**Background**

We look after coral nurseries: long, shallow indoor basins of still sea water in which young corals grow on the floor. Hard tools and wheeled machines break them. We need a soft six-limbed underwater robot that creeps between the corals, touches them gently, and shows our technicians what it sees. We will build and maintain it ourselves, one a year.

**Goals**

- Crawl in water 72 to 90 mm deep, in two opposite directions, and turn on the spot. It need not dive, and parts of it may stay above the surface.
- Touch with soft limbs only. No limb may push with more than 2 N at its tip.
- Carry a 50 g probe or sample at the tip of any one limb.
- Carry a camera that looks ahead under water, a tilt sensor and a water pressure sensor.
- Let technicians change the signal wiring by hand, without soldering.

**Constraints**

- Sea water at 18 to 30 °C, in the shade.
- Packed ready to run, it fits a case of 650 x 400 x 130 mm inside.
- No more than 3 kg ready to run, so that one person can lift it out of a basin.
- It runs at 6.6 V, as our field batteries and chargers do.
- It must stay afloat when swamped.
- A torn limb must release nothing that harms corals.
- A damaged limb is exchanged beside the basin in ten minutes, with hand tools and without resetting the others.
- Cost matters: this is a cheap machine for its kind, and one a year pays for no production tooling.
- Our workshop has machine tools, a laser cutter, printers, a welding corner, a bench for casting resins and rubbers, and an electronics bench. Outside firms supply sheet metal, powder printing, turned and moulded parts, circuit boards and coatings.

## Design

**Too heavy to stand, so the water carries it**

At the brief's limits the robot weighs 3 kg x 9.81 = 29 N, while six limbs at 2 N hold up 12 N. It cannot stand on limbs this gentle. It has to float, with limbs that reach the floor and pull.

That fixes the heights. The draught must stay under 72 mm, and in 90 mm of water the limbs must still reach the floor. At 71 mm the 3° of roll that I expect would lower the plate's edge by 121.5 x sin 3° = 6 mm, and it would drag in less than about 77 mm. I aim at 62 mm, so at 90 mm the toes must go 28 mm below the underside.

A sealed body would keep out splashes, but it needs glands for six drive leads and has to be opened for each wiring change. An open hull needs neither. Its rim is 95 mm up, which leaves 95 - 62 = 33 mm of freeboard. The price is that it can be swamped, so the frame has to hold foam.

**Six closed water circuits**

Water is harmless if a limb tears. One pump with valves could serve all the limbs, but three of them filling in 0.8 s take 3 x 12.7 mL / 0.8 s = 48 mL/s, through at least six valves, and one leak would stop them all. I give each limb its own closed circuit, in which a servo squeezes a bellows. There are no valves, and a leak costs one limb.

The pumps lie three a side, 100 mm apart, with their limbs pointing outward. The robot therefore moves sideways, as a crab does. The span is 2 x (164 + 130) = 588 mm.

**Half a turn into 22 mm of squeeze**

The bellows is 35 mm across its folds. At 20 kPa its water pushes back with at most 962 mm² x 0.020 = 19 N, and at the highest pressure, 25 kPa, with 24 N.

A crank of 11 mm would give the stroke for 24 x 11 = 0.26 N m, but its pin would tie the pump to the servo, and a limb must come off quickly. I use a coaxial worm with three starts and a 44 mm lead, so half a turn moves its nut 22 mm. At 45% efficiency it needs 19 x 44 / 2π / 0.45 = 0.30 N m, and 0.37 N m at 25 kPa. A standard 55 g servo is rated at 0.33 N m and stalls at 1 N m, so the highest pressure is for short holds only.

The worm's 10 mm hexagon slides in a disc on the servo, which therefore takes no thrust. A flanged plain bush in the housing takes it: 24 N on about 190 mm² is 0.13 MPa. Three ribs in the housing keep the nut from turning.

**A leg that curls instead of swelling**

The leg is 130 mm long. Its folded back is 1.5 mm thick and stretches. Its sole is 4 mm thick at the grooves and does not, so water bends the leg downward. With equal walls it would mostly swell.

I pour it in Shore 30 A platinum silicone, in a split mould round a core. At 120 mm it would reach an estimated 25 mm below the plate, 3 mm short of the floor in 90 mm of water. The last 10 mm lengthen the solid toe, which at 47° of curl adds 10 x sin 47° = 7 mm. I estimate a reach of 32 mm and a push of 0.5 to 0.8 N, both still to be tested. The bellows is cast the same way in firmer Shore 60 A, so that less of the stroke is lost in its walls.

**Seals that never slide**

The bellows ends in a 3 mm bead, which a sleeve squeezes by 0.6 mm against the cap. The leg's neck is squeezed between the cap's nose and an outer locking ring, and an inlet piece inside the root draws the leg down. The bellows' button is also a septum: a needle through the worm's 3 mm bore fills and bleeds the circuit, and the button shuts behind it.

**A frame that has to float**

The base plate is 5 mm acrylic, routed, with 14 foam-filled pockets underneath. Two uprights hold the servos, and two rails hold the pumps.

Solid uprights and rails would cost draught. They have 1.6 mm walls instead and are poured full of buoyancy foam. They are long for our filament printer, so they are sintered in nylon. Sintered lengths stray by about 0.3%, so each piece has one peg in a round hole, and its other pegs and screws stand in slots with 1 mm each way.

Most of the smaller pieces are printed in PLA, which suits shaded water at 30 °C. Caps and inlets are nylon, because only thin walls stand beside their thread-forming screws, and pushers because nylon slides well. None of this needs production tooling. Two foam strips on the plate are cut and placed in the tank to trim the robot.

Soft closed-cell foam covers what corals could meet first, and lifts the robot. Four blocks, 20 mm thick, are glued to the rails' outer faces between the pumps. The plate's rim has a 5 mm edging, trimmed flush with the underside where the rim is bevelled, and each cap a 5 mm pad round its leg. To float at 62 mm instead of 71 mm, the robot must do without about 230 mL of displacement, and the added weight takes 13 mL more. Under water the blocks give 4 x 40 = 160 mL, the edging 26 mL, the pads 6 x 11 = 66 mL and the camera's deep well 10 mL. That makes 262 mL, and what is too much is cut off the strips.

**An open hull with almost no holes**

The tray is 220 x 80 x 30 mm, sintered and sealed with epoxy paint. Only the potted camera lens and pressure port go through it. The lens looks out of a well under the tray, toward the tray's front end, 62 - 46 = 16 mm under the surface. The servo leads climb over the rim.

The 6.6 V pack lies in a well below the floor, over a sump, which keeps its weight low. The servos take 4.8 to 7.2 V, so they need no converter. Six stalled servos draw 6 x 2.2 = 13.2 A, under the 15 A fuse and the pack's 20 A. A breadboard carries the controller, so signals can be rewired by hand. Two probe pins end 1 mm above the tray's floor, and water between them cuts the supply.

**Building it, and taking a limb off**

Each pump is closed with its leg on, hung leg down and filled. The servos go into the uprights at zero, and the uprights, cradles and tray become one deck. Deck and rails are then screwed to the plate from below.

Each pump slides in from outside, through its rail and a snap collar, until its hexagon meets the disc. To exchange a limb, one screw under the plate comes out, the collar is sprung open, and a filled spare goes in. The servo keeps its setting.

**The brief, target by target**

The model that follows doesn't yet have the side cameras, corner foam and longer toes asked for below, and it can't be released without them.

- Depth of 72 to 90 mm: not shown without a load, to be tested, and missed at the shallow end with 50 g on a corner toe. At the waterline the soft foam adds 4 x 26 x 20 x 136² + 6 x 56 x 5 x 166² = 85 million mm⁴ against roll. The tray's floor, which floats clear of the water, takes off only 220 x 80³ / 12 = 9 million, so I expect no more than 3° of roll. Even at 4° the edging reaches 62 + 126.5 x sin 4° = 71 mm down, only 1 mm clear of the floor. At 90 mm the toes must go 90 - 62 = 28 mm below the plate, and I estimate 32 mm, but they stand 261 mm out, and 1° of roll lifts them by 261 x sin 1° = 5 mm. With 50 g on a corner toe the robot leans more: it may then drag in less than about 80 mm, and hardly move on a slippery floor. Draught, roll and reach are to be measured, also with 50 g on a toe. Before release the robot needs more foam at its corners against roll, and longer toes, for which the case has 650 - 588 = 62 mm; both have to be sized.
- Both directions, and turning with two opposite corner limbs: to be tested. A limb goes back the way it came and may undo its step, so the strokes' timing has to be worked out first.
- Soft limbs only: missed. The hard plate floats 10 to 28 mm above the floor and strikes any taller coral in its way, so the robot must keep to clear lanes. Soft foam covers the rails' outer faces, the plate's rim and the pumps' outer ends, but the undersides, the locking rings and the corner pumps' outer flanks stay hard. That is still no limb, so I ask the buyer: may it brush against corals, or will lanes be kept clear?
- Tip push under 2 N: estimated at 0.8 N, to be tested.
- 50 g at one tip: to be tested. I estimate 18 mm of freeboard left. Water pressure only bends a leg down, so the silicone's own stiffness has to hold the load up. Its sag must be calculated, and may call for a thicker spine. Loading all three tips of one side would dip the rim, and is not allowed.
- Sensors: tilt and pressure are met, with both modules in the front well. The camera is missed in part: it looks along the tray, across the way the robot crawls, so it shows what lies beside the path and not ahead. Each rail must carry a sealed camera that looks outward between the limbs, one for each way of crawling, with its lens near the pumps' outer ends so that they don't hide the path; the wiring of the second, and their seats in the soft blocks, have to be worked out.
- Signal wiring by hand: met, as seven jumpers and six servo plugs pull out by hand.
- Case: met, at 588 x 353 x 108 mm over the leads, against 650 x 400 x 130 mm.
- Mass: budgeted at 2.2 kg dry plus 0.3 kg of water. Solid prints could add 0.3 kg, and the draught is reckoned with that. To be weighed.
- 6.6 V: met by two 3.3 V cells, but the charger must stop at the servos' 7.2 V, not at the usual 2 x 3.65 = 7.3 V.
- Afloat when swamped: by an estimated 4.2 N. Without the soft foam it would be 1.5 N, which is little; its 305 mL add 2.9 N, and the 262 - 243 = 19 mL cut off the strips take 0.2 N. To be tested.
- Torn limb: met, as only water escapes. The worms do run in PTFE grease inside flooded housings, so I keep it to a thin film. Whether it, or the oil in the servos' gears, harms corals is still to be settled with the suppliers. The servos' shafts and eyelets are brass in open sea water whether a limb is torn or not, and threaded inserts usually are too; copper harms corals, so I lacquer them once assembled.
- Limb exchange: one screw and one collar. The ten minutes are to be tested.
- Cost: not costed. Parts and outside work must be priced.
- Sea water at 18 to 30 °C: PLA softens only near 60 °C, but the life of seals, screws and clamped PLA sleeves isn't shown, and needs a soak test.

Running time is a weak spot. With all six servos working, 1.1 Ah / 4.2 A gives 16 minutes. No limb can stroke fore and aft, and none has a bend sensor. The open tray is for still water only.

design.py (build123d, millimetres) builds the pieces and their assembly, and ends with product, the parts list, where each made piece names the folder of its shop programs. Part 1 of 3:

FILE: design.py
"""Six-limbed soft underwater robot. Each leg has a closed water circuit: a servo turns a disc and a worm
the worm's nut squeezes a bellows, and the water swells the leg's folded back so that it curls down.
Pumps and legs work under water. The tray is an open hull, whose rim foam keeps 33 mm out of it: the robot draws 62 mm, and does not dive.
In 72 to 90 mm of water it crawls along its legs, as a crab does, and turns on the spot. In deeper water it drifts, and on land it lies on its plate."""
import functools
import math

from build123d import *


LOW = (Align.CENTER, Align.CENTER, Align.MIN)
HIGH = (Align.CENTER, Align.CENTER, Align.MAX)
SIDES = (-1, 1)
FIT, SLIDE, LEAD_IN = 0.15, 0.3, 0.5  # a side, on printed pieces
LAYER = 0.2

# Fasteners
M3, M3_CLEAR, HEAD_WELL, HEAD_DEPTH = 3, 3.4, 6.5, 2  # ISO 7380 button head screws with a locking patch, sunk in the plate
BUTTON_HEADS = {M3: (5.7, 1.65, 2)}  # diameter, height and hexagon socket
FOOT_SCREW, KEEL_SCREW, CENTRE_SCREW = 8, 12, 6
INSERT_D, INSERT_L, INSERT_HOLE = 4, 5.7, 7  # M3 heat-set inserts
TAP_D, TAP_PILOT, TAP_CLEAR, TAP_WELL = 2.9, 2.3, 3.3, 6.2  # screws for plastics
TAP_SHORT, TAP_MIDDLE, TAP_LONG, TAP_GRIP = 9.5, 13, 16, 3.4
SMALL_D, SMALL_L, SMALL_LONG, SMALL_PILOT, SMALL_CLEAR = 2.2, 6.5, 9.5, 1.7, 2.5

# Layout: three channels a side, their axes along y
PITCH, AXIS_Z = 100, 42.5
PUMP_X = (-PITCH, 0, PITCH)
STATIONS = [(x, side) for side in SIDES for x in PUMP_X]

# Base plate
PLATE_D, PLATE_W, PLATE_T, PLATE_BEVEL = 343, 252, 5, 4.5
EDGING = 5  # soft foam round the plate's rim, and on the pumps' outer ends
POCKET_DEPTH, POCKET_R = 3, 6  # pockets underneath, for the foam floats
POCKET_L, POCKET_W, POCKET_RIB, SIDE_POCKET_Y = 70, 46, 6, 88.5
TRIM_X, TRIM_L, TRIM_W, TRIM_T = (-12, 30), 200, 30, 25  # two foam strips inside the uprights, cut and placed in the tank to set draught and pitch
ACCESS_D = 7  # lets a driver reach the cradles' screws
DOWEL_D, DOWEL_L, UPRIGHT_DOWEL_X, RAIL_DOWEL_X = M3_CLEAR - 2 * FIT, 3, (-148, 148), (-88, 88)  # pegs that line up uprights and rails in the plate
DATUM_X = -10  # one more peg on each, in the only round hole, places it lengthwise
SLOT_PLAY = 1  # the other pegs and the screws stand in slots, with this much each way for the 0.3% by which sintered nylon strays

# Uprights, cradles and tray
UPRIGHT_L, UPRIGHT_H, UPRIGHT_T, UPRIGHT_FACE = 290, 60, 10, 64
UPRIGHT_Y = UPRIGHT_FACE - UPRIGHT_T / 2
FOOT_R, FOOT_LAND = 10, 0.8
NOTCH_W, NOTCH_CHAMFER = 42, 4
UPRIGHT_SCREW_X = (-140, 10, 140)
FRAME_WALL, FOOT_BOSS, EAR_BOSS, EAR_PILOT = 1.6, 8, 9, 6  # uprights and rails are hollow, and poured full of foam from underneath
CRADLE_X, CRADLE_L, CRADLE_W, CRADLE_H, CRADLE_STEP, LUG_R, LUG_LAND = (-40, 65), 130, 10, 10, 5, 5, 0.9
DUCT_W, DUCT_DEPTH, DUCT_Y = 10, 4.5, 23.5  # open ways for the leads across the cradles
TRAY_X, TRAY_L, TRAY_W, TRAY_H, TRAY_WALL = -15, 220, 80, 30, 5
TRAY_Z = PLATE_T + UPRIGHT_H
TRAY_FLOOR = TRAY_Z + TRAY_WALL
HULL_WALL, BILGE = 1.6, 3  # the wells' walls stand this far above the floor round them, and keep splashes out
TRAY_SCREW_Y, SPIGOT_D, SPIGOT_L = 35, 6, 3.5  # the tray's four spigots in the cradles
POST_D, POST_H = 5.5, 8
LOOM_Z, LOOM_CLIP_H, LOOM_BARB = 80, 6, 0.7  # the clip on the tray's side, which holds the servos' leads on their way over the rim
BOW_X, BOW_L, BOW_W, BOW_FLOOR = -86.5, 26, 34, 37.5  # the sensors' well
HOLD_FRONT, HOLD_REAR, HOLD_FLOOR, HOLD_PLAY = -32, 57.5, 52.5, 0.5  # the pack's well, and the height of the ribs that the pack lies on
SUMP_KNEE, SUMP_FLOOR, HOLD_RIBS = 45, 36, (-20, 8, 36)  # the V-shaped sump under them, which also trims the robot
GUTTER_Y, GUTTER_W = -8, 24  # takes the pack's leads out from under the breadboard

# Rails: their ends follow the plate's rim, and lean in above a knee
RAIL_IN, RAIL_T, RAIL_H, RAIL_CHAMFER = 113, 13, 80, 5
RAIL_Y = RAIL_IN + RAIL_T / 2
RAIL_FRONT, RAIL_REAR = (33, 148), (59, 163)  # height of the knee, radius at the top
RAIL_SCREW_X = (-PITCH / 2, PITCH / 2)
BAY_L, BAY_H = 60, 73
SIDE_FLOAT_W, SIDE_FLOAT_FOOT, SIDE_FLOAT_T = 26, 23, 20  # soft foam on their outer faces, between the pumps

# Standard servo, 40 x 20, with a 25-tooth spline; z = 0 under its ears
SERVO_L, SERVO_W, SERVO_UP, SERVO_DOWN, SERVO_AXIS = 40.4, 20, 10, 26.7, 10.1
SERVO_MID = SERVO_L / 2 - SERVO_AXIS
EAR_L, EAR_T, EAR_PITCH, EAR_ACROSS, EAR_HOLE = 54.5, 2.5, 49.5, 10, 4.4
SERVO_BOSS, SERVO_BOSS_H, SERVO_LID = 13, 1.6, 5
SPLINE_D, SPLINE_TEETH, SPLINE_H, SPLINE_THREAD = 5.9, 25, 3.8, 6
BOOT_L, BOOT_Z, WIRE_D = 3, 4 - SERVO_DOWN, 1.3
HORN_D, HORN_T, HORN_HUB, HORN_HUB_H, HORN_CIRCLE, HORN_SPIGOT, HORN_SPIGOT_H = 21, 2, 8.5, 2.5, 7.5, 6, 0.8
GROMMET_D, GROMMET_LIP, EYELET_D, EYELET_RIM, EYELET_T = 6, 1.1, 3, 5.5, 0.3
SERVO_AT, SERVO_FLOAT = 63.5, 0.5  # its ears from the robot's middle, and the room round it

# Pump. A size that ends in _AT is measured along the pump's axis from the robot's middle.
DISC_AT, DISC_D, DISC_T = 80, 65, 10
DRIVE_AF, DRIVE_AT, DRIVE_LEAD = 10, 83.4, 1  # the worm's hexagon slides in the disc, so the servo takes no thrust
DISC_HUB, DISC_HUB_H, DISC_WALL = 22, 8.4, 1.6  # hollow toward the housing
HOUSING_AT, HOUSING_L, HOUSING_D, WAIST_D, HOUSING_BORE, END_WALL = 91, 67, 70, 68, 64, 2
RELIEF = 1  # the bore is this much wider outside the rail, which keeps the wall even
MARK_W = 0.8  # the lines along the housing and the cap's boss, and across the disc's rim, where it points forward at 0
RIB_R, RIB_D = 28, 9  # three hollow ribs guide the pusher and take the cap's screws
KEEL_W, KEEL_R = 9, 24  # the keel takes the housing's screw, and stands out as a key in the rail
CAP_KEY_W, CAP_KEY_R = 4, 30.4  # it runs on as a key for the cap
VENT_D, VENT_R, VENT_ANGLES = 4, 29.5, (75, 105, 255, 285)  # they let the housing flood to its top, and drain
SPOKE_W = 4  # three spokes in the end wall carry the bush, and the pusher's skirt passes between them
COLLAR_T, COLLAR_GAP = 1, 52
BARB, BARB_AT, BARB_L, BARB_PLAY = 0.8, 107, 3, 0.4
BUSH_BORE, BUSH_D, BUSH_L, BUSH_FLANGE, BUSH_T, BUSH_AT = 12, 14, 9, 20, 1, 98.5
WORM_AT, WORM_L, WORM_D, WORM_CUP, JOURNAL_PLAY = 93.6, 20.4, 36, 25, 0.4
WORM_VENT = 3  # lets water in and out under the pusher, and guides the filling needle
CLIP_AT, CLIP_GROOVE, CLIP_D, CLIP_T = 89.1, 9, 18.5, 1.1  # the DIN 6799 clip that keeps the worm in its bush
STARTS, LEAD, THREAD_DEPTH, THREAD_PLAY = 3, 44, 2.5, 0.45  # right-handed, flanks at 45 degrees
SERVO_TURN, OVERRUN = 180, 0.8  # the pusher has this much to spare at both ends
STROKE = LEAD * SERVO_TURN / 360
WATER_BAR = 0.25  # highest pressure, with the leg held straight at full stroke
PUSHER_AT, SKIRT_L = HOUSING_AT + END_WALL + OVERRUN, 10  # the skirt keeps the nut on the worm at full stroke
PUSHER_D, PUSHER_FLOOR, FORK_W, FORK_L = 41, 2.2, 14, 14
BELLOWS_AT, BELLOWS_L, BELLOWS_D, BELLOWS_ROOT = 117, 40, 35, 25
BELLOWS_WALL, BELLOWS_FOLDS, BELLOWS_CREST, BELLOWS_FLOOR = 1.1, 4, 1.6, 2.5
FLANGE_D, FLANGE_T, BEAD_D = 44, 1.6, 3  # the bellows' flange ends in a round bead, which seals as an O-ring 38 x 3 does
BEAD_SQUEEZE, SQUEEZE = 0.6, 0.4  # of that bead, and of the leg's root
STEM_D, BUTTON_D, BUTTON_T = 9, 11, 3  # the button by which the pusher pulls the bellows back
STEM_SEAT = 8  # the button is also the circuit's septum: the pusher squeezes its stem, so that it shuts behind a needle
FUNNEL_D, FUNNEL_DEPTH, AIR_DOME = 5, 0.8, 1.2  # a funnel leads the needle in, and the hollow floor gathers the air at its tip
SLEEVE_BORE, SLEEVE_WALL, SLEEVE_FLANGE, SLEEVE_EAR, SLEEVE_SCREW_R = 37.5, 2.4, 46, 12, 26.5
SLEEVE_GUSSET, SLEEVE_VENT = 2, 3
CAP_AT, CAP_T, CAP_D, CAP_RIM, CAP_FACE_D = HOUSING_AT + HOUSING_L, 6, 68.6, 2.5, 58
SEAT_AT = BELLOWS_AT + BELLOWS_L - BEAD_D + BEAD_SQUEEZE  # the cap's inner face
CAP_DISH, CAP_WALL, CAP_POCKET, CAP_POCKET_ARC = 30, 2.5, 6, 34  # round the dish the cap backs the bellows' flange
BOSS_OUT, BOSS_H = 1, 4.5  # the D-shaped boss round the leg's lip
PORT_D, PORT_R, OUTLET_R, GALLERY = 2, 3.5, 4, 1.5
INLET_D, INLET_H, INLET_T = 10.5, 6, 2
INLET_KEY_IN, INLET_KEY_H = 9.2, 1.5  # the D-shaped step that keys the inlet in the cap's nose
RING_CHAMFER, RING_GROOVE = 1, 0.3
PEG_D, PEG_L, PEG_PITCH, PEG_Y = 2.5, 3, 7, -15  # two pegs in the cap's boss keep the locking ring from turning

# Leg: z runs from the root to the tip, y up from the pump's axis
LEG_AT = CAP_AT + CAP_T
LEG_L, LEG_HALF, TIP_HALF = 130, 15.4, 14.4
SKIN = 1.5  # of the back, which stretches, against 4 at the grooves of the sole, which must not bulge
SEAM_W, SEAM_H = 0.6, 0.3  # the mould's seam along the back
BAND_H, BLOCK_SEAMS, TOE_SEAMS = 0.5, ((14.5, 16.1), (18.5, 15.2)), (114.5, 116.3)  # seams across the root's block, with the back's height there, and across the toe
ARCH = 0.66  # the weight of the back's conic arch; 0.71 would be an ellipse
SOLE, SOLE_R, TIP_TOP, TIP_R = -15.5, 3, -7.7, 3.2
FOLD_Z, FOLD_PITCH, CREST_R, TROUGH_R = 31, 13.4, 4, 1.6
CRESTS = (14.3, 13.3, 11.8, 9.8, 7.2, 4.4)
TROUGHS = (5.2, 4.7, 3.5, 2.3, 0.6, -1.9)
INSTEP_R, INSTEP_Z = 9, 111
GRIPS, GRIP_Z, GRIP_PITCH, GRIP_W, GRIP_L, GRIP_FACE, HEEL_FACE = 7, 30, 12.8, 6, 26, -18.5, -16.8
GROOVE_W, GROOVE_TOP, GRIP_R = 6.4, -13, 0.8
SPINE_W, SPINE_ROOT, SPINE_END, ROOM_END, ROOM_FLOOR = 2, -1, 99, 102.5, -9
CORE_WEB = 2  # the spine stays this far under the last trough, which leaves the casting core a web
ROOT_HALF, ROOT_TOP, ROOT_SPRING, ROOT_CORNER = 16, 16.5, -7, 8
FLARE_Z, LIP_Z, NECK_Z, BLOCK_Z, BLOCK_END, BLOCK_FALL, RECESS_Z = 1.5, 7, 10, 12.8, 17.5, 1.2, 16.5
LIP_IN, NECK_IN, STEP_IN, MOUTH_IN, RECESS_IN = 4.3, 5.5, 3, 8, 5  # inside the root's outline
INLET_AT = LEG_AT + BLOCK_Z - SQUEEZE
BEND, STANCE, BEND_Z, BEND_Y = 47, 36, 44, -8  # the leg's curl at full stroke, free and on the floor of 80 mm of water, and the place that it curls about

# Electronics, on the 2.54 mm grid
PACK_VOLTS, SERVO_AMPS = 6.6, 2.2  # a servo when stalled
GRID, PIN, CONTACT = 2.54, 0.64, 0.6  # a square pin, and the spring contact that grips it
BREAD_X, BREAD_L, BREAD_W, BREAD_H, BREAD_COLUMNS = 1, 163, 54, 10, 63
BREAD_TOP = TRAY_FLOOR + BREAD_H
BREAD_ROWS = [side * (k + 1.5) * GRID for side in SIDES for k in range(5)]
BREAD_RAILS = [side * (k + 8.25) * GRID for side in SIDES for k in range(2)]
HOLE_W, HOLE_DEPTH, CLIP_DEPTH = 1.1, 4, 7
BREAD_HOLES, BREAD_WELL, BREAD_GRIP = [(i * 78, j * 23.5) for i in SIDES for j in SIDES], 4.5, 5
ESP_X, ESP_Y, ESP_Z = BREAD_X + 8 * GRID, GRID / 2, 88  # the middle of the controller's pins, and its underside
ESP_L, ESP_W, ESP_T, ESP_PINS, ESP_ROWS = 51, 28.5, 1.6, 15, 10 * GRID
SHIELD_X, SHIELD_L, SHIELD_W, SHIELD_H, MODULE_T = -10.5, 17.6, 15.8, 2.4, 0.8
DRIVER_X, DRIVER_L, DRIVER_W, DRIVER_T, DRIVER_R = -98.5, 62, 25.4, 1.6, 3
DRIVER_Z = TRAY_FLOOR + POST_H
DRIVER_HOLES = [(x, y) for x in (-28, 28) for y in (-9.5, 9.5)]
HEADERS = [(k * GRID, 3 * GRID) for k in (-7.5, -2.5, 2.5, 7.5)]  # on the driver: four blocks of 3 x 4 pins
HEADER_H, PIN_H, PIN_TAIL, HEADER_DRILL = 2.5, 8.5, 3, 1
TERMINAL, TERMINAL_PITCH, TERMINAL_W, TERMINAL_H, TERMINAL_DRILL = (0, -8.5), 3.5, 6.6, 8.5, 1.2
CAPACITOR, CAPACITOR_D, CAPACITOR_H, CAPACITOR_PITCH, CAPACITOR_DRILL = (19, -7.5), 8, 12, 3.5, 0.8
LOGIC, LOGIC_PINS, LOGIC_PITCH, LOGIC_H, LOGIC_DRILL = (-15.5, -9), 7, 2, 8, 0.75  # JST PH
SENSOR, SENSOR_PINS, SENSOR_PITCH, SENSOR_H, SENSOR_DRILL = (-11, -3), 6, 1.5, 6, 0.7  # JST ZH under the board
SWITCH, SWITCH_L, SWITCH_W, SWITCH_H, SWITCH_LEVER = (-27, 0), 8.6, 4.4, 4.5, 4
SWITCH_PITCH, SWITCH_DRILL, SWITCH_LEGS, SWITCH_LEG_DRILL = 2, 0.8, 8.2, 1.5
PROBE, PROBE_H = (-22.7, 0.8), 10  # two pins under the board end 1 mm above the bilge's floor; water between them cuts the supply
PLUG_H = 14  # servo plugs
PLUG_Y = [k * GRID for k in (3, 4, 6, 7, 8, 9)]  # the servos take the driver's last six channels
LEAD_PITCH, LOOM_PITCH = 4.4, 1.4  # of the three-core leads, side by side and stacked
LOOM_X, LOOM_Y, LOOM_ORDER = DRIVER_X - HEADERS[0][1], TRAY_W / 2 + 1, (0, 2, 1, 5, 4, 3)  # the stack of leads, from the tray's wall outward
SUPPLY_D = 2.2  # AWG 18 silicone wire

# The pack and the sensors
PACK_L, PACK_W, PACK_H = 78, 30, 14
PACK_X = HOLD_FRONT + HOLD_PLAY + PACK_L / 2
PAD_L, PAD_W = 25, 20
XT_X, XT_Y, XT_Z, XT_L, XT_W, XT_H, XT_PITCH = 62, -31, 79, 20.6, 5.2, 10.2, 5  # XT30, on its edge beside the breadboard, high enough for fingers
XT_SEAT_L, XT_LIP = 8, 2
CAMERA_Y, CAMERA_Z, CAMERA_W, CAMERA_T, LENS_D, LENS_L = 8, 46, 14, 5, 8, 4
TILT, TILT_L, TILT_W, MODULE_H = (-86.5, -8), 21, 16, 1.6
DEPTH, DEPTH_L, DEPTH_W, DEPTH_PORT = (-84, 8), 18, 10, 3.3


def polar(radius, degrees):
    return radius * math.cos(math.radians(degrees)), radius * math.sin(math.radians(degrees))


RIBS = [polar(RIB_R, 90 + 120 * k) for k in range(3)]
SLEEVE_SCREWS = [polar(SLEEVE_SCREW_R, 30 + 120 * k) for k in range(3)]
HORN_SCREWS = [polar(HORN_CIRCLE, 45 + 90 * k) for k in range(4)]
EAR_SCREWS = [(SERVO_MID + i * EAR_PITCH / 2, j * EAR_ACROSS / 2) for i in SIDES for j in SIDES]
FOOT_SCREWS = [(x, side * y) for side in SIDES for row, y in ((UPRIGHT_SCREW_X, UPRIGHT_Y), (RAIL_SCREW_X, RAIL_Y)) for x in row]
KEEL_SCREWS = [(x, side * RAIL_Y) for x, side in STATIONS]
DATUMS = [(DATUM_X, side * y) for side in SIDES for y in (UPRIGHT_Y, RAIL_Y)]
DOWELS = [(x, side * y) for side in SIDES for row, y in ((UPRIGHT_DOWEL_X, UPRIGHT_Y), (RAIL_DOWEL_X, RAIL_Y)) for x in row]
CRADLE_SCREWS = [(x, side * UPRIGHT_Y) for x in CRADLE_X for side in SIDES]
TRAY_SCREWS = [(x, side * TRAY_SCREW_Y) for x in CRADLE_X for side in SIDES]
BREAD_SCREWS = [(BREAD_X + x, y) for x, y in BREAD_HOLES]
DRIVER_SCREWS = [(DRIVER_X - y, x) for x, y in DRIVER_HOLES]
BOSS_MARKS = [(0, ROOT_TOP + BOSS_OUT), *[(side * (ROOT_HALF + BOSS_OUT), ROOT_SPRING) for side in SIDES]]
POCKETS = [(k * (POCKET_L + POCKET_RIB), side * y) for y, row in (((POCKET_W + POCKET_RIB) / 2, (-1.5, -0.5, 0.5, 1.5)), (SIDE_POCKET_Y, (-1, 0, 1))) for k in row for side in SIDES]


def turned(*corners, mode=Mode.ADD):
    """Revolves an outline of (radius, z) about the z axis."""
    with BuildSketch(Plane.XZ, mode=Mode.PRIVATE) as outline:
        Polygon(*corners, align=None)
    return revolve(outline.sketch, Axis.Z, mode=mode)


def screw_wells(depth, *places):
    """Wells for pan heads, from z = 0 up. A slot and then a square let the printer bridge each seat."""
    with Locations(*places):
        Cylinder(TAP_WELL / 2, depth, align=LOW, mode=Mode.SUBTRACT)
        Box(math.sqrt(TAP_WELL ** 2 - TAP_CLEAR ** 2), TAP_CLEAR, depth + LAYER, align=LOW, mode=Mode.SUBTRACT)
        Box(TAP_CLEAR, TAP_CLEAR, depth + 2 * LAYER, align=LOW, mode=Mode.SUBTRACT)
        Hole(TAP_CLEAR / 2)


def dowels(*places):
    """Pointed pegs, from z = 0 down."""
    with Locations(*places):
        Cylinder(DOWEL_D / 2, DOWEL_L - LEAD_IN, align=HIGH)
        with Locations((0, 0, -DOWEL_L)):
            Cone(DOWEL_D / 2 - LEAD_IN, DOWEL_D / 2, LEAD_IN, align=LOW)


# Frame

def plate_blank(grow=0):
    """The plate with its bevels but without holes, grown all round."""
    with BuildPart() as blank:
        Cylinder(PLATE_D / 2 + grow, PLATE_T, align=LOW)
        with BuildSketch(Plane.YZ):
            half = PLATE_W / 2 + grow
            Polygon((PLATE_BEVEL - half, 0), (half - PLATE_BEVEL, 0), (half, PLATE_BEVEL), (half, PLATE_T), (-half, PLATE_T), (-half, PLATE_BEVEL), align=None)
        extrude(amount=PLATE_D, both=True, mode=Mode.INTERSECT)
    return blank.part


def make_edging():
    outside, inside = plate_blank(EDGING), plate_blank()
    with BuildPart() as edging:
        add(outside)
        add(inside, mode=Mode.SUBTRACT)
    return edging.part


def make_base_plate():
    blank = plate_blank()
    with BuildPart() as plate:
        add(blank)
        with BuildSketch():
            with Locations(*POCKETS):
                RectangleRounded(POCKET_L, POCKET_W, POCKET_R)
        extrude(amount=POCKET_DEPTH, mode=Mode.SUBTRACT)
        for places, width, depth in ((FOOT_SCREWS + KEEL_SCREWS, HEAD_WELL, HEAD_DEPTH), (FOOT_SCREWS + KEEL_SCREWS + DOWELS, M3_CLEAR, PLATE_T)):
            with BuildSketch():
                with Locations(*places):
                    SlotCenterToCenter(2 * SLOT_PLAY, width)
            extrude(amount=depth, mode=Mode.SUBTRACT)
        with Locations(*CRADLE_SCREWS):
            Hole(ACCESS_D / 2)
        with Locations(*DATUMS):
            Hole(M3_CLEAR / 2)
    return plate.part


def make_plate_float():
    with BuildPart() as pad:
        with BuildSketch():
            RectangleRounded(POCKET_L - 2 * FIT, POCKET_W - 2 * FIT, POCKET_R - FIT)
        extrude(amount=POCKET_DEPTH)
    return pad.part


@functools.cache
def upright_bays():
    """An upright's three hollows, from front to rear. They leave bosses for the screws and the middle peg, and a wall round each cradle's screw."""
    floor, on_edge = AXIS_Z - PLATE_T - SERVO_W / 2 - SERVO_FLOAT, (Align.CENTER, Align.MIN)
    with BuildPart() as bays:
        with BuildSketch(Plane.XZ):
            Rectangle(UPRIGHT_L - 2 * FRAME_WALL, UPRIGHT_H - FRAME_WALL, align=on_edge)
            with Locations(*[(x + SERVO_MID, floor - FRAME_WALL) for x in PUMP_X]):
                Rectangle(NOTCH_W + 2 * EAR_BOSS, UPRIGHT_H, align=on_edge, mode=Mode.SUBTRACT)
            with Locations(*[(x, 0) for x in CRADLE_X]):
                Rectangle(ACCESS_D + 2 * FRAME_WALL, UPRIGHT_H, align=on_edge, mode=Mode.SUBTRACT)
                with Locations((0, UPRIGHT_H - CRADLE_H - TAP_GRIP)):
                    Rectangle(CRADLE_W + 2 * (FIT + FRAME_WALL), UPRIGHT_H, align=on_edge, mode=Mode.SUBTRACT)
            with Locations(*[(x, 0) for x in UPRIGHT_SCREW_X]):
                Rectangle(FOOT_BOSS, INSERT_HOLE + FRAME_WALL, align=on_edge, mode=Mode.SUBTRACT)
            with Locations((DATUM_X, 0)):
                Rectangle(FOOT_BOSS, DOWEL_L, align=on_edge, mode=Mode.SUBTRACT)
        extrude(amount=UPRIGHT_T / 2 - FRAME_WALL, both=True)
    return bays.solids().sort_by(Axis.X)


def make_front_foam():
    with BuildPart() as foam:
        add(upright_bays()[0])
    return foam.part


def make_middle_foam():
    with BuildPart() as foam:
        add(upright_bays()[1])
    return foam.part


def make_rear_foam():
    with BuildPart() as foam:
        add(upright_bays()[2])
    return foam.part


@functools.cache
def make_right_upright():
    """The upright at +y. The servos' grommets lie in recesses of its +y face."""
    end, axis = UPRIGHT_L / 2, AXIS_Z - PLATE_T
    floor, seat, on_edge = axis - SERVO_W / 2 - SERVO_FLOAT, SERVO_AT - GROMMET_LIP - UPRIGHT_Y, (Align.CENTER, Align.MIN)
    with BuildPart() as upright:
        with BuildSketch(Plane.XZ) as side:
            Rectangle(UPRIGHT_L + 2 * FOOT_R, UPRIGHT_H, align=on_edge)
            with Locations(*[(i * (end + FOOT_R), FOOT_LAND) for i in SIDES]):
                RectangleRounded(2 * FOOT_R, 2 * UPRIGHT_H, FOOT_R - 0.01, align=on_edge, mode=Mode.SUBTRACT)
            with Locations(*[(x + SERVO_MID, floor) for x in PUMP_X]):
                Rectangle(NOTCH_W, UPRIGHT_H, align=on_edge, mode=Mode.SUBTRACT)
            chamfer(side.vertices().group_by(Axis.Y)[-1].filter_by(lambda v: abs(v.X) < end - 1), NOTCH_CHAMFER)
            with Locations(*[(x, UPRIGHT_H) for x in CRADLE_X]):
                Rectangle(CRADLE_W + 2 * FIT, 2 * CRADLE_H, mode=Mode.SUBTRACT)
        extrude(amount=UPRIGHT_T / 2, both=True)
        add(list(upright_bays()), mode=Mode.SUBTRACT)
        with BuildSketch(Plane.XZ.offset(-seat)):
            with Locations(*[(x + SERVO_MID, axis) for x in PUMP_X]):
                Rectangle(EAR_PITCH + GROMMET_D + 2 * SERVO_FLOAT, SERVO_W + 2 * SERVO_FLOAT)
        extrude(amount=-UPRIGHT_T, mode=Mode.SUBTRACT)
        with BuildSketch(Plane.XZ.offset(-seat)):
            with Locations(*[(x + a, axis + b) for x in PUMP_X for a, b in EAR_SCREWS]):
                Circle(SMALL_PILOT / 2)
        extrude(amount=EAR_PILOT, mode=Mode.SUBTRACT)
        with Locations(*[(x, 0) for x in CRADLE_X]):
            Cylinder(ACCESS_D / 2, UPRIGHT_H - CRADLE_H - TAP_GRIP, align=LOW, mode=Mode.SUBTRACT)
            Cylinder(TAP_CLEAR / 2, UPRIGHT_H, align=LOW, mode=Mode.SUBTRACT)
        with Locations(*[(x, 0) for x in UPRIGHT_SCREW_X]):
            Cylinder(INSERT_D / 2, INSERT_HOLE, align=LOW, mode=Mode.SUBTRACT)
        dowels(*[(x, 0) for x in (DATUM_X, *UPRIGHT_DOWEL_X)])
    return upright.part


def make_left_upright():
    with BuildPart() as upright:
        add(mirror(make_right_upright(), Plane.XZ, mode=Mode.PRIVATE))
    return upright.part


@functools.cache
def make_rail_foam():
    """Fills the bay between two seats of a rail, but for the boss of its screw."""
    with BuildPart() as foam:
        with BuildSketch(Plane.XZ):
            Rectangle(BAY_L, BAY_H, align=(Align.CENTER, Align.MIN))
            Rectangle(FOOT_BOSS, INSERT_HOLE + FRAME_WALL, align=(Align.CENTER, Align.MIN), mode=Mode.SUBTRACT)
            with Locations(*[(side * PITCH / 2, AXIS_Z - PLATE_T + FIT) for side in SIDES]):
                Circle(HOUSING_D / 2 + FIT + FRAME_WALL, mode=Mode.SUBTRACT)
        extrude(amount=RAIL_T / 2 - FRAME_WALL, both=True)
    return foam.part


@functools.cache
def make_right_rail():
    """The rail at +y, with its inner face on y = 0."""
    seat, rim, bay = WAIST_D / 2 + FIT, PLATE_D / 2, make_rail_foam()
    with BuildPart() as outline:
        for (knee, top), way in ((RAIL_FRONT, -1), (RAIL_REAR, 1)):
            with BuildSketch(Plane.XZ.offset(RAIL_IN)):
                Polygon((0, 0), (way * rim, 0), (way * rim, knee), (way * top, RAIL_H), (0, RAIL_H), align=None)
            revolve(axis=Axis((0, -RAIL_IN, 0), (0, 0, way)), revolution_arc=90)
    with BuildPart() as rail:
        with BuildSketch(Plane.YZ):
            Polygon((0, 0), (RAIL_T, 0), (RAIL_T, RAIL_H - RAIL_CHAMFER), (RAIL_T - RAIL_CHAMFER, RAIL_H), (0, RAIL_H), align=None)
        extrude(amount=rim, both=True)
        add(outline.part, mode=Mode.INTERSECT)
        mouth, axis = (HOUSING_D - WAIST_D) / 2, AXIS_Z - PLATE_T + FIT
        with Locations(*[(x, RAIL_T / 2) for x in RAIL_SCREW_X]):
            add(bay, mode=Mode.SUBTRACT)
        with Locations(*[Pos(x, 0, axis) * Rot(-90, 0, 0) for x in PUMP_X]):
            Cylinder(seat, RAIL_T, align=LOW, mode=Mode.SUBTRACT)
            with Locations((0, 0, RAIL_T - mouth)):
                Cone(seat, seat + mouth, mouth, align=LOW, mode=Mode.SUBTRACT)
        with Locations(*[(x, RAIL_T / 2) for x in PUMP_X]):
            Cylinder(M3_CLEAR / 2, RAIL_T, align=LOW, mode=Mode.SUBTRACT)
            with Locations((0, 0, AXIS_Z - PLATE_T - HOUSING_D / 2)):  # the keel's keyway
                Box(KEEL_W + 2 * FIT, RAIL_T, KEEL_W, align=LOW, mode=Mode.SUBTRACT)
        with Locations(*[(x, RAIL_T / 2) for x in RAIL_SCREW_X]):
            Cylinder(INSERT_D / 2, INSERT_HOLE, align=LOW, mode=Mode.SUBTRACT)
        dowels(*[(x, RAIL_T / 2) for x in (DATUM_X, *RAIL_DOWEL_X)])
    return rail.part


def make_left_rail():
    with BuildPart() as rail:
        add(mirror(make_right_rail(), Plane.XZ, mode=Mode.PRIVATE))
    return rail.part


def make_side_float():
    """Lies on a rail's outer face between two pumps, which slide past it. Straight cuts keep it clear of them."""
    half, foot, top = SIDE_FLOAT_W / 2, SIDE_FLOAT_W / 2 + SIDE_FLOAT_FOOT, RAIL_H - RAIL_CHAMFER
    with BuildPart() as block:
        with BuildSketch(Plane.XZ):
            Polygon((-foot, 0), (foot, 0), (half, SIDE_FLOAT_FOOT), (half, top), (-half, top), (-half, SIDE_FLOAT_FOOT), align=None)
        extrude(amount=SIDE_FLOAT_T / 2, both=True)
    return block.part


def make_cradle():
    wall, step = TRAY_W / 2 + FIT, CRADLE_H + CRADLE_STEP
    with BuildPart() as cradle:
        with BuildSketch(Plane.YZ):
            with BuildLine():
                Polyline((wall + LUG_LAND + LUG_R, step), (CRADLE_L / 2, step), (CRADLE_L / 2, 0), (0, 0), (0, CRADLE_H), (wall, CRADLE_H), (wall, step + LUG_R), (wall + LUG_LAND, step + LUG_R))
                RadiusArc((wall + LUG_LAND, step + LUG_R), (wall + LUG_LAND + LUG_R, step), -LUG_R)
            make_face()
            mirror(about=Plane.YZ)
            with Locations(*[(y, CRADLE_H) for y in (-DUCT_Y, DUCT_Y)]):
                Rectangle(DUCT_W, 2 * DUCT_DEPTH, mode=Mode.SUBTRACT)
        extrude(amount=CRADLE_W / 2, both=True)
        with GridLocations(0, 2 * UPRIGHT_Y, 1, 2):
            Cylinder(TAP_PILOT / 2, CRADLE_H, align=LOW, mode=Mode.SUBTRACT)
        with Locations(*[(0, side * TRAY_SCREW_Y, CRADLE_H) for side in SIDES]):
            CounterBoreHole(TAP_CLEAR / 2, SPIGOT_D / 2 + SLIDE, SPIGOT_L + SLIDE)
    return cradle.part


def hold(grow, top, mode=Mode.ADD):
    """The pack's well up to that height, grown all round."""
    half, knee, floor = PACK_W / 2 + HOLD_PLAY + grow, SUMP_KNEE - grow * math.tan(math.radians(22.5)), SUMP_FLOOR - grow
    with BuildSketch(Plane.YZ.offset(HOLD_FRONT - grow), mode=Mode.PRIVATE) as section:
        Polygon((-half, top), (-half, knee), (knee - floor - half, floor), (half - knee + floor, floor), (half, knee), (half, top), align=None)
    return extrude(section.sketch, HOLD_REAR - HOLD_FRONT + 2 * grow, dir=(1, 0, 0), mode=mode)


def make_tray():
    """In the robot's own coordinates. Nothing but the potted lens and pressure port goes through it."""
    front, rear, hold_w, deck = BOW_X - BOW_L / 2, TRAY_X + TRAY_L / 2 - TRAY_WALL, PACK_W + 2 * HOLD_PLAY, TRAY_FLOOR - BILGE
    pilot, gutter = TRAY_FLOOR + BREAD_GRIP - SMALL_LONG - 0.7, rear - HOLD_REAR + 2
    with BuildPart() as tray:
        with Locations((TRAY_X, 0, TRAY_Z)):
            Box(TRAY_L, TRAY_W, TRAY_H, align=LOW)
        with Locations((TRAY_X, 0, deck)):
            Box(TRAY_L - 2 * TRAY_WALL, TRAY_W - 2 * TRAY_WALL, TRAY_H, align=LOW, mode=Mode.SUBTRACT)
        for grow, mode in ((HULL_WALL, Mode.ADD), (0, Mode.SUBTRACT)):  # the two wells and the gutter, each inside its wall
            with BuildSketch(Plane.XY.offset(BOW_FLOOR - grow)):
                with Locations((BOW_X, 0)):
                    RectangleRounded(BOW_L + 2 * grow, BOW_W + 2 * grow, 1 + grow)
            extrude(amount=TRAY_FLOOR - BOW_FLOOR + grow, mode=mode)
            hold(grow, TRAY_FLOOR, mode)
            with Locations((rear - gutter / 2, GUTTER_Y, TRAY_FLOOR)):
                Box(gutter + 2 * grow, GUTTER_W + 2 * grow, TRAY_WALL - HULL_WALL + grow, align=HIGH, mode=mode)
        with Locations(*[(x, 0, HOLD_FLOOR) for x in HOLD_RIBS]):  # the pack lies on these, clear of the sump
            Box(HULL_WALL, hold_w, 2 * HULL_WALL, align=HIGH)
        with Locations((PACK_X + PACK_L / 2 + HOLD_PLAY, 0, HOLD_FLOOR)):  # its rear stop
            Box(HULL_WALL, hold_w, PACK_H / 2, align=(Align.MIN, Align.CENTER, Align.MIN))
        with BuildSketch(Plane.YZ.offset(XT_X)):  # the XT30's seat
            wall, lip = TRAY_WALL - TRAY_W / 2, -BREAD_W / 2 - SLIDE
            Polygon((wall, deck), (lip, deck), (lip, XT_Z + XT_LIP), (XT_Y + XT_W / 2 + FIT, XT_Z + XT_LIP), (XT_Y + XT_W / 2 + FIT, XT_Z), (XT_Y - XT_W / 2 - FIT, XT_Z),
                    (XT_Y - XT_W / 2 - FIT, XT_Z + XT_LIP), (wall, XT_Z + XT_LIP), align=None)
        extrude(amount=XT_SEAT_L / 2, both=True)
        with BuildSketch(Plane.XY.offset(LOOM_Z)):  # the clip's two fingers
            inner, barb = 1.5 * WIRE_D + FIT, LOOM_Y + len(STATIONS) * LOOM_PITCH
            with Locations((LOOM_X, 0)):
                for side in SIDES:
                    Polygon(*[(side * x, y) for x, y in ((inner, TRAY_W / 2), (inner + HULL_WALL, TRAY_W / 2), (inner + HULL_WALL, barb + 2), (inner, barb + 2), (inner - LOOM_BARB, barb), (inner, barb))][::side], align=None)
        extrude(amount=LOOM_CLIP_H)
        with Locations(*[(x, y, deck) for x, y in DRIVER_SCREWS]):
            Cylinder(POST_D / 2, DRIVER_Z - deck, align=LOW)
        with Locations(*[(x, y, DRIVER_Z) for x, y in DRIVER_SCREWS]):
            Cylinder(SMALL_PILOT / 2, POST_H, align=HIGH, mode=Mode.SUBTRACT)
        with Locations(*[(x, y, TRAY_FLOOR) for x, y in BREAD_SCREWS]):  # pads keep these holes blind
            Cylinder(POST_D / 2, TRAY_FLOOR - pilot + HULL_WALL, align=HIGH)
            Cylinder(SMALL_PILOT / 2, TRAY_FLOOR - pilot, align=HIGH, mode=Mode.SUBTRACT)
        with Locations(*[(x, y, TRAY_Z - SPIGOT_L) for x, y in TRAY_SCREWS]):
            Cone(SPIGOT_D / 2 - SLIDE, SPIGOT_D / 2, SPIGOT_L, align=LOW)
            with Locations((0, 0, SPIGOT_L)):
                Cylinder(SPIGOT_D / 2, TRAY_WALL, align=LOW)
            Cylinder(TAP_PILOT / 2, SPIGOT_L + TAP_MIDDLE - CRADLE_H + 0.6, align=LOW, mode=Mode.SUBTRACT)
        with Locations(Pos(front, CAMERA_Y, CAMERA_Z) * Rot(0, -90, 0)):
            Cylinder(LENS_D / 2 + SLIDE, HULL_WALL, align=LOW, mode=Mode.SUBTRACT)
        with Locations((*DEPTH, BOW_FLOOR)):
            Cylinder(DEPTH_PORT / 2 + SLIDE, HULL_WALL, align=HIGH, mode=Mode.SUBTRACT)
    return tray.part


# Pump

def make_housing():
    waist, outer, bore = WAIST_D / 2, HOUSING_D / 2, HOUSING_BORE / 2
    shoulder, groove = RAIL_IN + RAIL_T - HOUSING_AT, BARB_AT - BARB_PLAY - HOUSING_AT
    seat, rail, keel = SEAT_AT - HOUSING_AT, RAIL_IN - HOUSING_AT, RAIL_Y - HOUSING_AT
    with BuildPart() as housing:
        turned((BUSH_D / 2, 0), (waist - LEAD_IN, 0), (waist, LEAD_IN), (waist, groove), (waist - BARB - FIT, groove), (waist - BARB - FIT, groove + 1 + 2 * BARB_PLAY), (waist, groove + BARB_L + 2 * BARB_PLAY),
               (waist, shoulder - (outer - waist)), (outer, shoulder), (outer, HOUSING_L - SLIDE), (outer - SLIDE, HOUSING_L), (bore + LEAD_IN, HOUSING_L), (bore, HOUSING_L - LEAD_IN),
               (bore, seat), (bore + RELIEF, seat - RELIEF), (bore + RELIEF, shoulder + RELIEF), (bore, shoulder),
               (bore, END_WALL), (BUSH_FLANGE / 2, END_WALL), (BUSH_FLANGE / 2, BUSH_AT - HOUSING_AT), (BUSH_D / 2 + SLIDE, BUSH_AT - HOUSING_AT), (BUSH_D / 2, BUSH_AT - HOUSING_AT - SLIDE))
        with BuildSketch():
            with PolarLocations(RIB_R, 3, 90):
                Circle(RIB_D / 2)
                Rectangle(bore + 1 - RIB_R, RIB_D - 2, align=(Align.MIN, Align.CENTER))
        extrude(amount=seat)
        with BuildSketch(Plane.XY.offset(shoulder)):  # ribs and key reach across the relief
            with PolarLocations(bore, 3, 90):
                Rectangle(3 * RELIEF, RIB_D - 2)
            with Locations((0, -bore)):
                Rectangle(CAP_KEY_W, 3 * RELIEF)
        extrude(amount=seat - shoulder)
        with BuildSketch():
            with Locations((0, -KEEL_R)):
                Rectangle(KEEL_W, bore + 0.5 - KEEL_R, align=(Align.CENTER, Align.MAX))
        extrude(amount=keel + KEEL_W / 2)
        with Locations((0, -CAP_KEY_R)):
            Box(CAP_KEY_W, bore + 0.5 - CAP_KEY_R, HOUSING_L - LEAD_IN, align=(Align.CENTER, Align.MAX, Align.MIN))
        with BuildSketch(Plane.YZ):  # the key, with its lead-in
            Polygon((-bore - 0.5, rail), (SLIDE - waist, rail), (-outer, rail + 2), (-outer, shoulder), (-bore - 0.5, shoulder), align=None)
        extrude(amount=KEEL_W / 2, both=True)
        screw_wells(seat - TAP_GRIP, *RIBS)
        with BuildSketch():  # windows for the pusher's skirt, and the vents
            Circle(PUSHER_D / 2 + LEAD_IN)
            Circle(WORM_D / 2 - THREAD_DEPTH - LEAD_IN, mode=Mode.SUBTRACT)
            with PolarLocations(0, 3, 90):
                Rectangle(RIB_R, SPOKE_W, align=(Align.MIN, Align.CENTER), mode=Mode.SUBTRACT)
            with Locations(*[polar(VENT_R, angle) for angle in VENT_ANGLES]):
                Circle(VENT_D / 2)
        extrude(amount=END_WALL, mode=Mode.SUBTRACT)
        with Locations(Pos(0, -outer, keel) * Rot(-90, 0, 0)):
            Cylinder(INSERT_D / 2, outer - KEEL_R - 1.5, align=LOW, mode=Mode.SUBTRACT)
        with Locations(Pos(0, waist) * Rot(0, 0, 45)):
            Box(MARK_W, MARK_W, rail, align=LOW, mode=Mode.SUBTRACT)
        with Locations(*[Pos(side * waist, 0, rail) * Rot(0, 0, 45) for side in SIDES]):
            Box(MARK_W, MARK_W, RAIL_T - (outer - waist), align=LOW, mode=Mode.SUBTRACT)
    return housing.part


def make_collar():
    """An open ring that snaps on the housing behind the rail."""
    bore, length, barb = WAIST_D / 2, RAIL_IN - HOUSING_AT - LEAD_IN, BARB_AT - HOUSING_AT - LEAD_IN
    with BuildPart() as collar:
        with BuildSketch(Plane.XZ.rotated((0, 0, 90 + COLLAR_GAP / 2))):
            Polygon((bore, 0), (bore + COLLAR_T, 0), (bore + COLLAR_T, length), (bore, length), (bore, barb + BARB_L), (bore - BARB, barb + 1), (bore - BARB, barb), (bore, barb), align=None)
        revolve(axis=Axis.Z, revolution_arc=360 - COLLAR_GAP)
    return collar.part


def make_disc():
    """It stays on the servo. The horn's centre screw is driven through its hexagon."""
    with BuildPart() as disc:
        Cylinder(DISC_D / 2, DISC_T, align=LOW)
        chamfer(disc.edges().filter_by(GeomType.CIRCLE), SLIDE)
        with Locations((0, 0, DISC_WALL)):
            Cylinder(DISC_D / 2 - DISC_WALL, DISC_T, align=LOW, mode=Mode.SUBTRACT)
        Cylinder(DISC_HUB / 2, DISC_HUB_H, align=LOW)
        with BuildSketch(Plane.XY.offset(DISC_WALL)):
            RegularPolygon(DRIVE_AF / 2 + FIT, 6, major_radius=False)
        extrude(amount=DISC_T, mode=Mode.SUBTRACT)
        chamfer(disc.edges().filter_by(GeomType.LINE).filter_by_position(Axis.Z, DISC_HUB_H, DISC_HUB_H), LEAD_IN)
        Hole(HORN_SPIGOT / 2 + FIT)
        with Locations(*HORN_SCREWS):
            Cylinder(SMALL_PILOT / 2, SMALL_L, align=LOW, mode=Mode.SUBTRACT)
        with Locations(Pos(-DISC_D / 2, 0) * Rot(0, 0, 45)):
            Box(MARK_W, MARK_W, DISC_T, align=LOW, mode=Mode.SUBTRACT)
    return disc.part


def thread(play, start, length):
    """The worm's thread, grown by play, from start to start + length along the worm."""
    crest, root = WORM_D / 2 + play, WORM_D / 2 - THREAD_DEPTH + play
    flank, share = 360 * THREAD_DEPTH / LEAD, 360 / STARTS
    land = share / 2 - flank
    with BuildSketch(Plane.XY.offset(start), mode=Mode.PRIVATE) as section:
        with BuildLine():
            at = 360 * start / LEAD
            for r0, r1, sweep in ((crest, crest, land), (crest, root, flank), (root, root, land), (root, crest, flank)) * STARTS:
                ThreePointArc(polar(r0, at), polar((r0 + r1) / 2, at + sweep / 2), polar(r1, at + sweep))
                at += sweep
        make_face()
    return Solid.extrude_linear_with_rotation(section.sketch.face(), (0, 0, start), (0, 0, length), 360 * length / LEAD)


def make_worm():
    crest, journal, thrust = WORM_D / 2, (BUSH_BORE - JOURNAL_PLAY) / 2, BUSH_AT + BUSH_T - WORM_AT
    groove, neck, shoulder = CLIP_AT - WORM_AT, CLIP_AT + CLIP_T + 0.1 - WORM_AT, CLIP_GROOVE / 2 + SLIDE
    with BuildPart() as worm:
        add(thread(0, 0, WORM_L))
        turned((crest - 1, WORM_L), (crest + 1, WORM_L), (crest + 1, WORM_L - 3.5), mode=Mode.SUBTRACT)  # lead-in
        turned((crest - THREAD_DEPTH - SLIDE, 0), (crest + 1, 0), (crest + 1, 3), mode=Mode.SUBTRACT)  # trims the thread's feather ends
        Cylinder(WORM_CUP / 2, thrust, align=LOW, mode=Mode.SUBTRACT)
        with Locations((0, 0, WORM_L)):  # hollow, with room for the bellows' button
            Cone(1, WORM_CUP / 2, WORM_CUP / 2 - 1, align=HIGH, mode=Mode.SUBTRACT)
        turned((0, groove), (CLIP_GROOVE / 2, groove), (CLIP_GROOVE / 2, neck), (journal - SLIDE, neck), (journal, neck + SLIDE), (journal, thrust), (0, thrust))
        with BuildSketch(Plane.XY.offset(groove)):
            RegularPolygon(DRIVE_AF / 2, 6, major_radius=False)
        extrude(amount=DRIVE_AT - CLIP_AT)
        chamfer(worm.faces().sort_by(Axis.Z)[0].edges(), DRIVE_LEAD)
        turned((shoulder, groove), (shoulder + 2, groove), (shoulder + 2, groove - 2), mode=Mode.SUBTRACT)  # beyond the clip's shoulder, a slope that prints without support
        Hole(WORM_VENT / 2)
    return worm.part


def make_pusher():
    """z = 0 at the roots of the skirt's slots, which stop it on the housing's spokes."""
    length, start = BELLOWS_AT - PUSHER_AT, PUSHER_AT - SKIRT_L - 1
    with BuildPart() as nut:
        add(Pos(0, 0, WORM_AT - PUSHER_AT) * thread(THREAD_PLAY, start - WORM_AT, BELLOWS_AT - PUSHER_FLOOR - start))
    with BuildPart() as pusher:
        turned((0, -SKIRT_L), (PUSHER_D / 2 - LEAD_IN, -SKIRT_L), (PUSHER_D / 2, LEAD_IN - SKIRT_L), (PUSHER_D / 2, length), (0, length))
        with BuildSketch(Plane.XY.offset(length)):
            with PolarLocations(0, 3, 90):
                Rectangle(RIB_R + 1, FORK_W, align=(Align.MIN, Align.CENTER))
            with Locations(*RIBS):
                Circle(RIB_D / 2 + SLIDE, mode=Mode.SUBTRACT)
        extrude(amount=-FORK_L)
        add(nut.part, mode=Mode.SUBTRACT)
        with Locations((0, 0, -SKIRT_L)):
            Cone(WORM_D / 2 + THREAD_PLAY + LEAD_IN, WORM_D / 2 - THREAD_DEPTH, 1.5, align=LOW, mode=Mode.SUBTRACT)
        with PolarLocations(0, 3, 90):
            Box(RIB_R, SPOKE_W + 2 * OVERRUN, SKIRT_L, align=(Align.MIN, Align.CENTER, Align.MAX), mode=Mode.SUBTRACT)
        turned((0, length - PUSHER_FLOOR), (STEM_SEAT / 2, length - PUSHER_FLOOR), (STEM_SEAT / 2, length - LEAD_IN), (STEM_D / 2 + SLIDE, length), (0, length), mode=Mode.SUBTRACT)
    return pusher.part


def wave(rounds, depth):
    """A line over circles (along, up, radius; negative for a trough) and their common tangents, depth under their crests."""
    with BuildLine(mode=Mode.PRIVATE) as line:
        here = None
        for (a0, b0, r0), (a1, b1, r1) in zip(rounds, rounds[1:]):
            slope = math.atan2(b1 - b0, a1 - a0) + math.asin((r1 - r0) / math.hypot(a1 - a0, b1 - b0))
            normal = Vector(-math.sin(slope), math.cos(slope))
            leave, meet = Vector(a0, b0) + normal * (r0 - depth), Vector(a1, b1) + normal * (r1 - depth)
            RadiusArc(here or Vector(a0, b0 + r0 - depth), leave, r0 - depth)
            Line(leave, meet)
            here = meet
        RadiusArc(here, (a1, b1 + r1 - depth), r1 - depth)
    return line.wire()


@functools.cache
def bellows_body(depth):
    """The folded body, from its floor to its mouth, depth under its skin."""
    crest, root, bead = BELLOWS_D / 2, BELLOWS_ROOT / 2, BELLOWS_L - BEAD_D / 2
    trough, tip = BELLOWS_CREST - BELLOWS_WALL, -PUSHER_FLOOR - BUTTON_T
    pitch = (bead - BELLOWS_FLOOR) / (BELLOWS_FOLDS + 0.5)
    rounds = [(BELLOWS_FLOOR + k * pitch / 2, *((crest - BELLOWS_CREST, BELLOWS_CREST) if k % 2 else (root + trough, -trough))) for k in range(2 * BELLOWS_FOLDS + 2)]
    folds, floor = wave(rounds, depth), [(BELLOWS_FLOOR - AIR_DOME, 0)] if depth else [(0, 0), (0, root)]
    with BuildPart() as body:
        with BuildSketch(Plane((0, 0, 0), (0, 0, 1), (0, 1, 0))):
            with BuildLine():
                add(folds)
                Polyline((bead, crest - depth), (bead + FLANGE_T / 2, crest - depth), (bead + FLANGE_T / 2, 0), *floor, (BELLOWS_FLOOR, root - depth))
            make_face()
            if not depth:
                with Locations((bead, (FLANGE_D - BEAD_D) / 2)):
                    Circle(BEAD_D / 2)
                    Rectangle(FLANGE_T, root, align=(Align.CENTER, Align.MAX))
        revolve(axis=Axis.Z)
        if not depth:
            turned((0, 0), (STEM_D / 2, 0), (STEM_D / 2, -PUSHER_FLOOR), (BUTTON_D / 2, -PUSHER_FLOOR), (BUTTON_D / 2, -PUSHER_FLOOR - LEAD_IN),
                   (STEM_SEAT / 2 - LEAD_IN, tip), (FUNNEL_D / 2, tip), (0, tip + FUNNEL_DEPTH))
    return body.part


def make_bellows():
    with BuildPart() as bellows:
        add(bellows_body(0))
        add(bellows_body(BELLOWS_WALL), mode=Mode.SUBTRACT)
    return bellows.part

def make_sleeve():
    """Clamps the bellows' bead to the cap, guides its folds, and stops the pusher before they close. z = 0 on the cap, which its ears bear on."""
    length, tube, ear = SEAT_AT - BELLOWS_AT - STROKE - OVERRUN, SLEEVE_BORE / 2 + SLEEVE_WALL, CAP_KEY_R - SLIDE
    with BuildPart() as sleeve:
        with BuildSketch():
            Circle(SLEEVE_FLANGE / 2)
            with PolarLocations(0, 3, 30):
                Rectangle(HOUSING_BORE / 2, SLEEVE_EAR, align=(Align.MIN, Align.CENTER))
            with Locations(*SLEEVE_SCREWS):
                Circle(TAP_CLEAR / 2, mode=Mode.SUBTRACT)
        extrude(amount=-TAP_GRIP)
        with BuildSketch():  # the tube is the beam from ear to ear, and two gussets tie each ear to it
            with PolarLocations(0, 3, 30):
                with GridLocations(0, SLEEVE_EAR - SLEEVE_GUSSET, 1, 2):
                    Rectangle(HOUSING_BORE / 2, SLEEVE_GUSSET, align=(Align.MIN, Align.CENTER))
            Circle(tube)
        extrude(amount=-length)
        turned((SLEEVE_BORE / 2, 0), (ear, 0), (ear, -TAP_GRIP - 1), (tube + LEAD_IN, -length), (SLEEVE_BORE / 2 + LEAD_IN, -length), (SLEEVE_BORE / 2, 2 * LEAD_IN - length), mode=Mode.INTERSECT)
        with Locations(*[Pos(0, 0, -length / 2) * Rot(0, 0, angle) * Rot(0, 90, 0) for angle in (0, 60, 120)]):  # vents, where the tube bends least
            Cylinder(SLEEVE_VENT / 2, SLEEVE_FLANGE, mode=Mode.SUBTRACT)
    return sleeve.part


def arch(half, top, bottom, spring, corner, weight=math.sqrt(0.5)):
    """A conic arch on a flat foot with round corners."""
    with BuildSketch(mode=Mode.PRIVATE) as section:
        with BuildLine():
            Bezier((half, spring), (half, top), (0, top), weights=[1, weight, 1])
            Bezier((0, top), (-half, top), (-half, spring), weights=[1, weight, 1])
            if spring > bottom + corner + 0.01:
                FilletPolyline((-half, spring), (-half, bottom), (half, bottom), (half, spring), radius=corner)
            else:
                CenterArc((corner - half, spring), corner, 180, 90)
                Line((corner - half, bottom), (half - corner, bottom))
                CenterArc((half - corner, spring), corner, 270, 90)
        make_face()
    return section.sketch.face()


def root_section(inset, z):
    """The D-shaped outline of the leg's root, inset all round."""
    return Pos(0, 0, z) * arch(ROOT_HALF - inset, ROOT_TOP - inset, inset - ROOT_TOP, ROOT_SPRING + inset / 2, ROOT_CORNER - inset * 0.6)


def make_cap():
    seat, nose, pilot = SEAT_AT - CAP_AT, INLET_AT - CAP_AT, HOUSING_BORE / 2 - FIT
    gland = seat + BEAD_D - BEAD_SQUEEZE
    with BuildPart() as cap:
        turned((0, CAP_T), (CAP_FACE_D / 2, CAP_T), (CAP_D / 2, CAP_RIM), (CAP_D / 2, 0), (pilot, 0), (pilot, seat + LEAD_IN), (pilot - LEAD_IN, seat), (FLANGE_D / 2 + LEAD_IN, seat),
               (FLANGE_D / 2 + LEAD_IN, gland), (CAP_DISH / 2, gland), (CAP_DISH / 2 - 2, CAP_T - CAP_WALL), (0, CAP_T - CAP_WALL))
        extrude(root_section(-BOSS_OUT, CAP_T), BOSS_H, dir=(0, 0, 1))
        loft([root_section(-BOSS_OUT, CAP_T + BOSS_H), root_section(RING_CHAMFER + 0.5, CAP_T + LIP_Z)])
        with Locations(*[Pos(x, y, CAP_T) * Rot(0, 0, 45) for x, y in BOSS_MARKS]):
            Box(MARK_W, MARK_W, LIP_Z, align=LOW, mode=Mode.SUBTRACT)
        with Locations((0, PEG_Y, CAP_T + LIP_Z)):
            Box(PEG_PITCH + 2 * PEG_D, 2 * PEG_D, LIP_Z, align=HIGH)
            with GridLocations(PEG_PITCH, 0, 2, 1):
                Hole(PEG_D / 2 + FIT, PEG_L + LEAD_IN)
        extrude(root_section(LIP_IN - SLIDE, CAP_T), LIP_Z, dir=(0, 0, 1), mode=Mode.SUBTRACT)
        extrude(root_section(MOUTH_IN - SQUEEZE, CAP_T), nose - CAP_T - 1, dir=(0, 0, 1))
        loft([root_section(MOUTH_IN - SQUEEZE, nose - 1), root_section(MOUTH_IN + FIT, nose)])
        with Locations((0, 0, nose)):
            Cylinder(INLET_D / 2 + FIT, INLET_H + GALLERY, align=HIGH, mode=Mode.SUBTRACT)
        extrude(root_section(INLET_KEY_IN - FIT, nose), INLET_KEY_H + SLIDE, dir=(0, 0, -1), mode=Mode.SUBTRACT)
        Hole(TAP_CLEAR / 2)
        with PolarLocations(OUTLET_R, 3, 90):
            Hole(PORT_D / 2)
        with Locations((0, SLIDE - CAP_KEY_R, 0)):
            Box(CAP_KEY_W + 2 * FIT, CAP_KEY_W, -seat, align=(Align.CENTER, Align.MAX, Align.MAX), mode=Mode.SUBTRACT)
        with Locations(*[(x, y, seat) for x, y in RIBS + SLEEVE_SCREWS]):
            Cylinder(TAP_PILOT / 2, TAP_SHORT - TAP_GRIP + 0.7, align=LOW, mode=Mode.SUBTRACT)
        with BuildSketch(Plane.XY.offset(seat)):
            for angle in range(0, 360, 60):
                SlotArc(Edge.make_circle(SLEEVE_SCREW_R + 0.6, start_angle=angle - CAP_POCKET_ARC / 2, end_angle=angle + CAP_POCKET_ARC / 2), CAP_POCKET)
        extrude(amount=CAP_T - CAP_WALL - seat, mode=Mode.SUBTRACT)
    return cap.part


def make_end_pad():
    """Soft foam on the cap's face, round its boss. z = 0 on the cap."""
    with BuildPart() as pad:
        Cylinder(CAP_D / 2, EDGING, align=LOW)
        extrude(root_section(-BOSS_OUT - FIT, 0), EDGING, dir=(0, 0, 1), mode=Mode.SUBTRACT)
    return pad.part


def make_inlet():
    """Lies inside the leg's root, and is drawn against the cap's nose. z = 0 on the nose."""
    with BuildPart() as inlet:
        extrude(root_section(RECESS_IN + SLIDE, 0), INLET_T, dir=(0, 0, 1))
        extrude(root_section(INLET_KEY_IN, 0), INLET_KEY_H - LEAD_IN, dir=(0, 0, -1))
        loft([root_section(INLET_KEY_IN, LEAD_IN - INLET_KEY_H), root_section(INLET_KEY_IN + LEAD_IN, -INLET_KEY_H)])
        Cylinder(INLET_D / 2, INLET_H, align=HIGH)
        chamfer(inlet.edges().sort_by(Axis.Z)[0], SLIDE)
        Hole(TAP_PILOT / 2)
        with PolarLocations(PORT_R, 3, 90):
            Hole(PORT_D / 2)
    return inlet.part


def make_locking_ring():
    with BuildPart() as ring:
        groove = (NECK_Z - LIP_Z + RING_CHAMFER) / 2
        rim = ((RING_CHAMFER, 0), (0, RING_CHAMFER), (0, groove - RING_GROOVE), (RING_GROOVE, groove), (0, groove + RING_GROOVE), (0, NECK_Z - LIP_Z))
        loft([root_section(inset, z) for inset, z in rim], ruled=True)
        extrude(root_section(NECK_IN + SQUEEZE / 2, 0), NECK_Z - LIP_Z, dir=(0, 0, 1), mode=Mode.SUBTRACT)
        with Locations(*[(side * PEG_PITCH / 2, PEG_Y, RING_CHAMFER) for side in SIDES]):
            Cylinder(PEG_D / 2, PEG_L + RING_CHAMFER, align=HIGH)
        chamfer(ring.edges().group_by(Axis.Z)[0], LEAD_IN)
    return ring.part


# Leg

def back_line(depth):
    """The middle of the leg's back, from the neck to the instep, depth under its skin."""
    rounds = [(BLOCK_Z, ROOT_TOP - CREST_R, CREST_R), (BLOCK_END, ROOT_TOP - BLOCK_FALL - CREST_R, CREST_R)]
    for k, (trough, crest) in enumerate(zip(TROUGHS, CRESTS)):
        rounds += [(FOLD_Z + (k - 0.5) * FOLD_PITCH, trough + TROUGH_R, -TROUGH_R), (FOLD_Z + k * FOLD_PITCH, crest - CREST_R, CREST_R)]
    return wave(rounds + [(INSTEP_Z, TIP_TOP + INSTEP_R, -INSTEP_R)], depth)


def leg_half(z):
    return LEG_HALF + (TIP_HALF - LEG_HALF) * (z - BLOCK_Z) / (LEG_L - BLOCK_Z)


def folded_body(depth, rows=88):
    """The leg beyond its neck, depth under its skin: arches that rise and fall with the folds."""
    back = back_line(depth)
    places = [(*tuple(back @ (k / rows))[:2], 0) for k in range(rows + 1)]
    if depth:
        places = [place for place in places if place[0] < ROOM_END + 3]
    else:
        places += [(INSTEP_Z + (LEG_L - TIP_R - INSTEP_Z) * k / 8, TIP_TOP, 0) for k in range(1, 9)]
        places += [(LEG_L - TIP_R + rise, TIP_TOP - TIP_R + fall, TIP_R - fall) for fall, rise in (polar(TIP_R, angle) for angle in (30, 60, 88))]
    sections = []
    for z, top, inset in places:
        corner, bottom = SOLE_R - 0.7 * inset, SOLE + inset
        sections.append(Pos(0, 0, z) * arch(leg_half(z) - depth - inset, top, bottom, bottom + corner, corner, ARCH).outer_wire())
    return Solid.make_loft(sections)
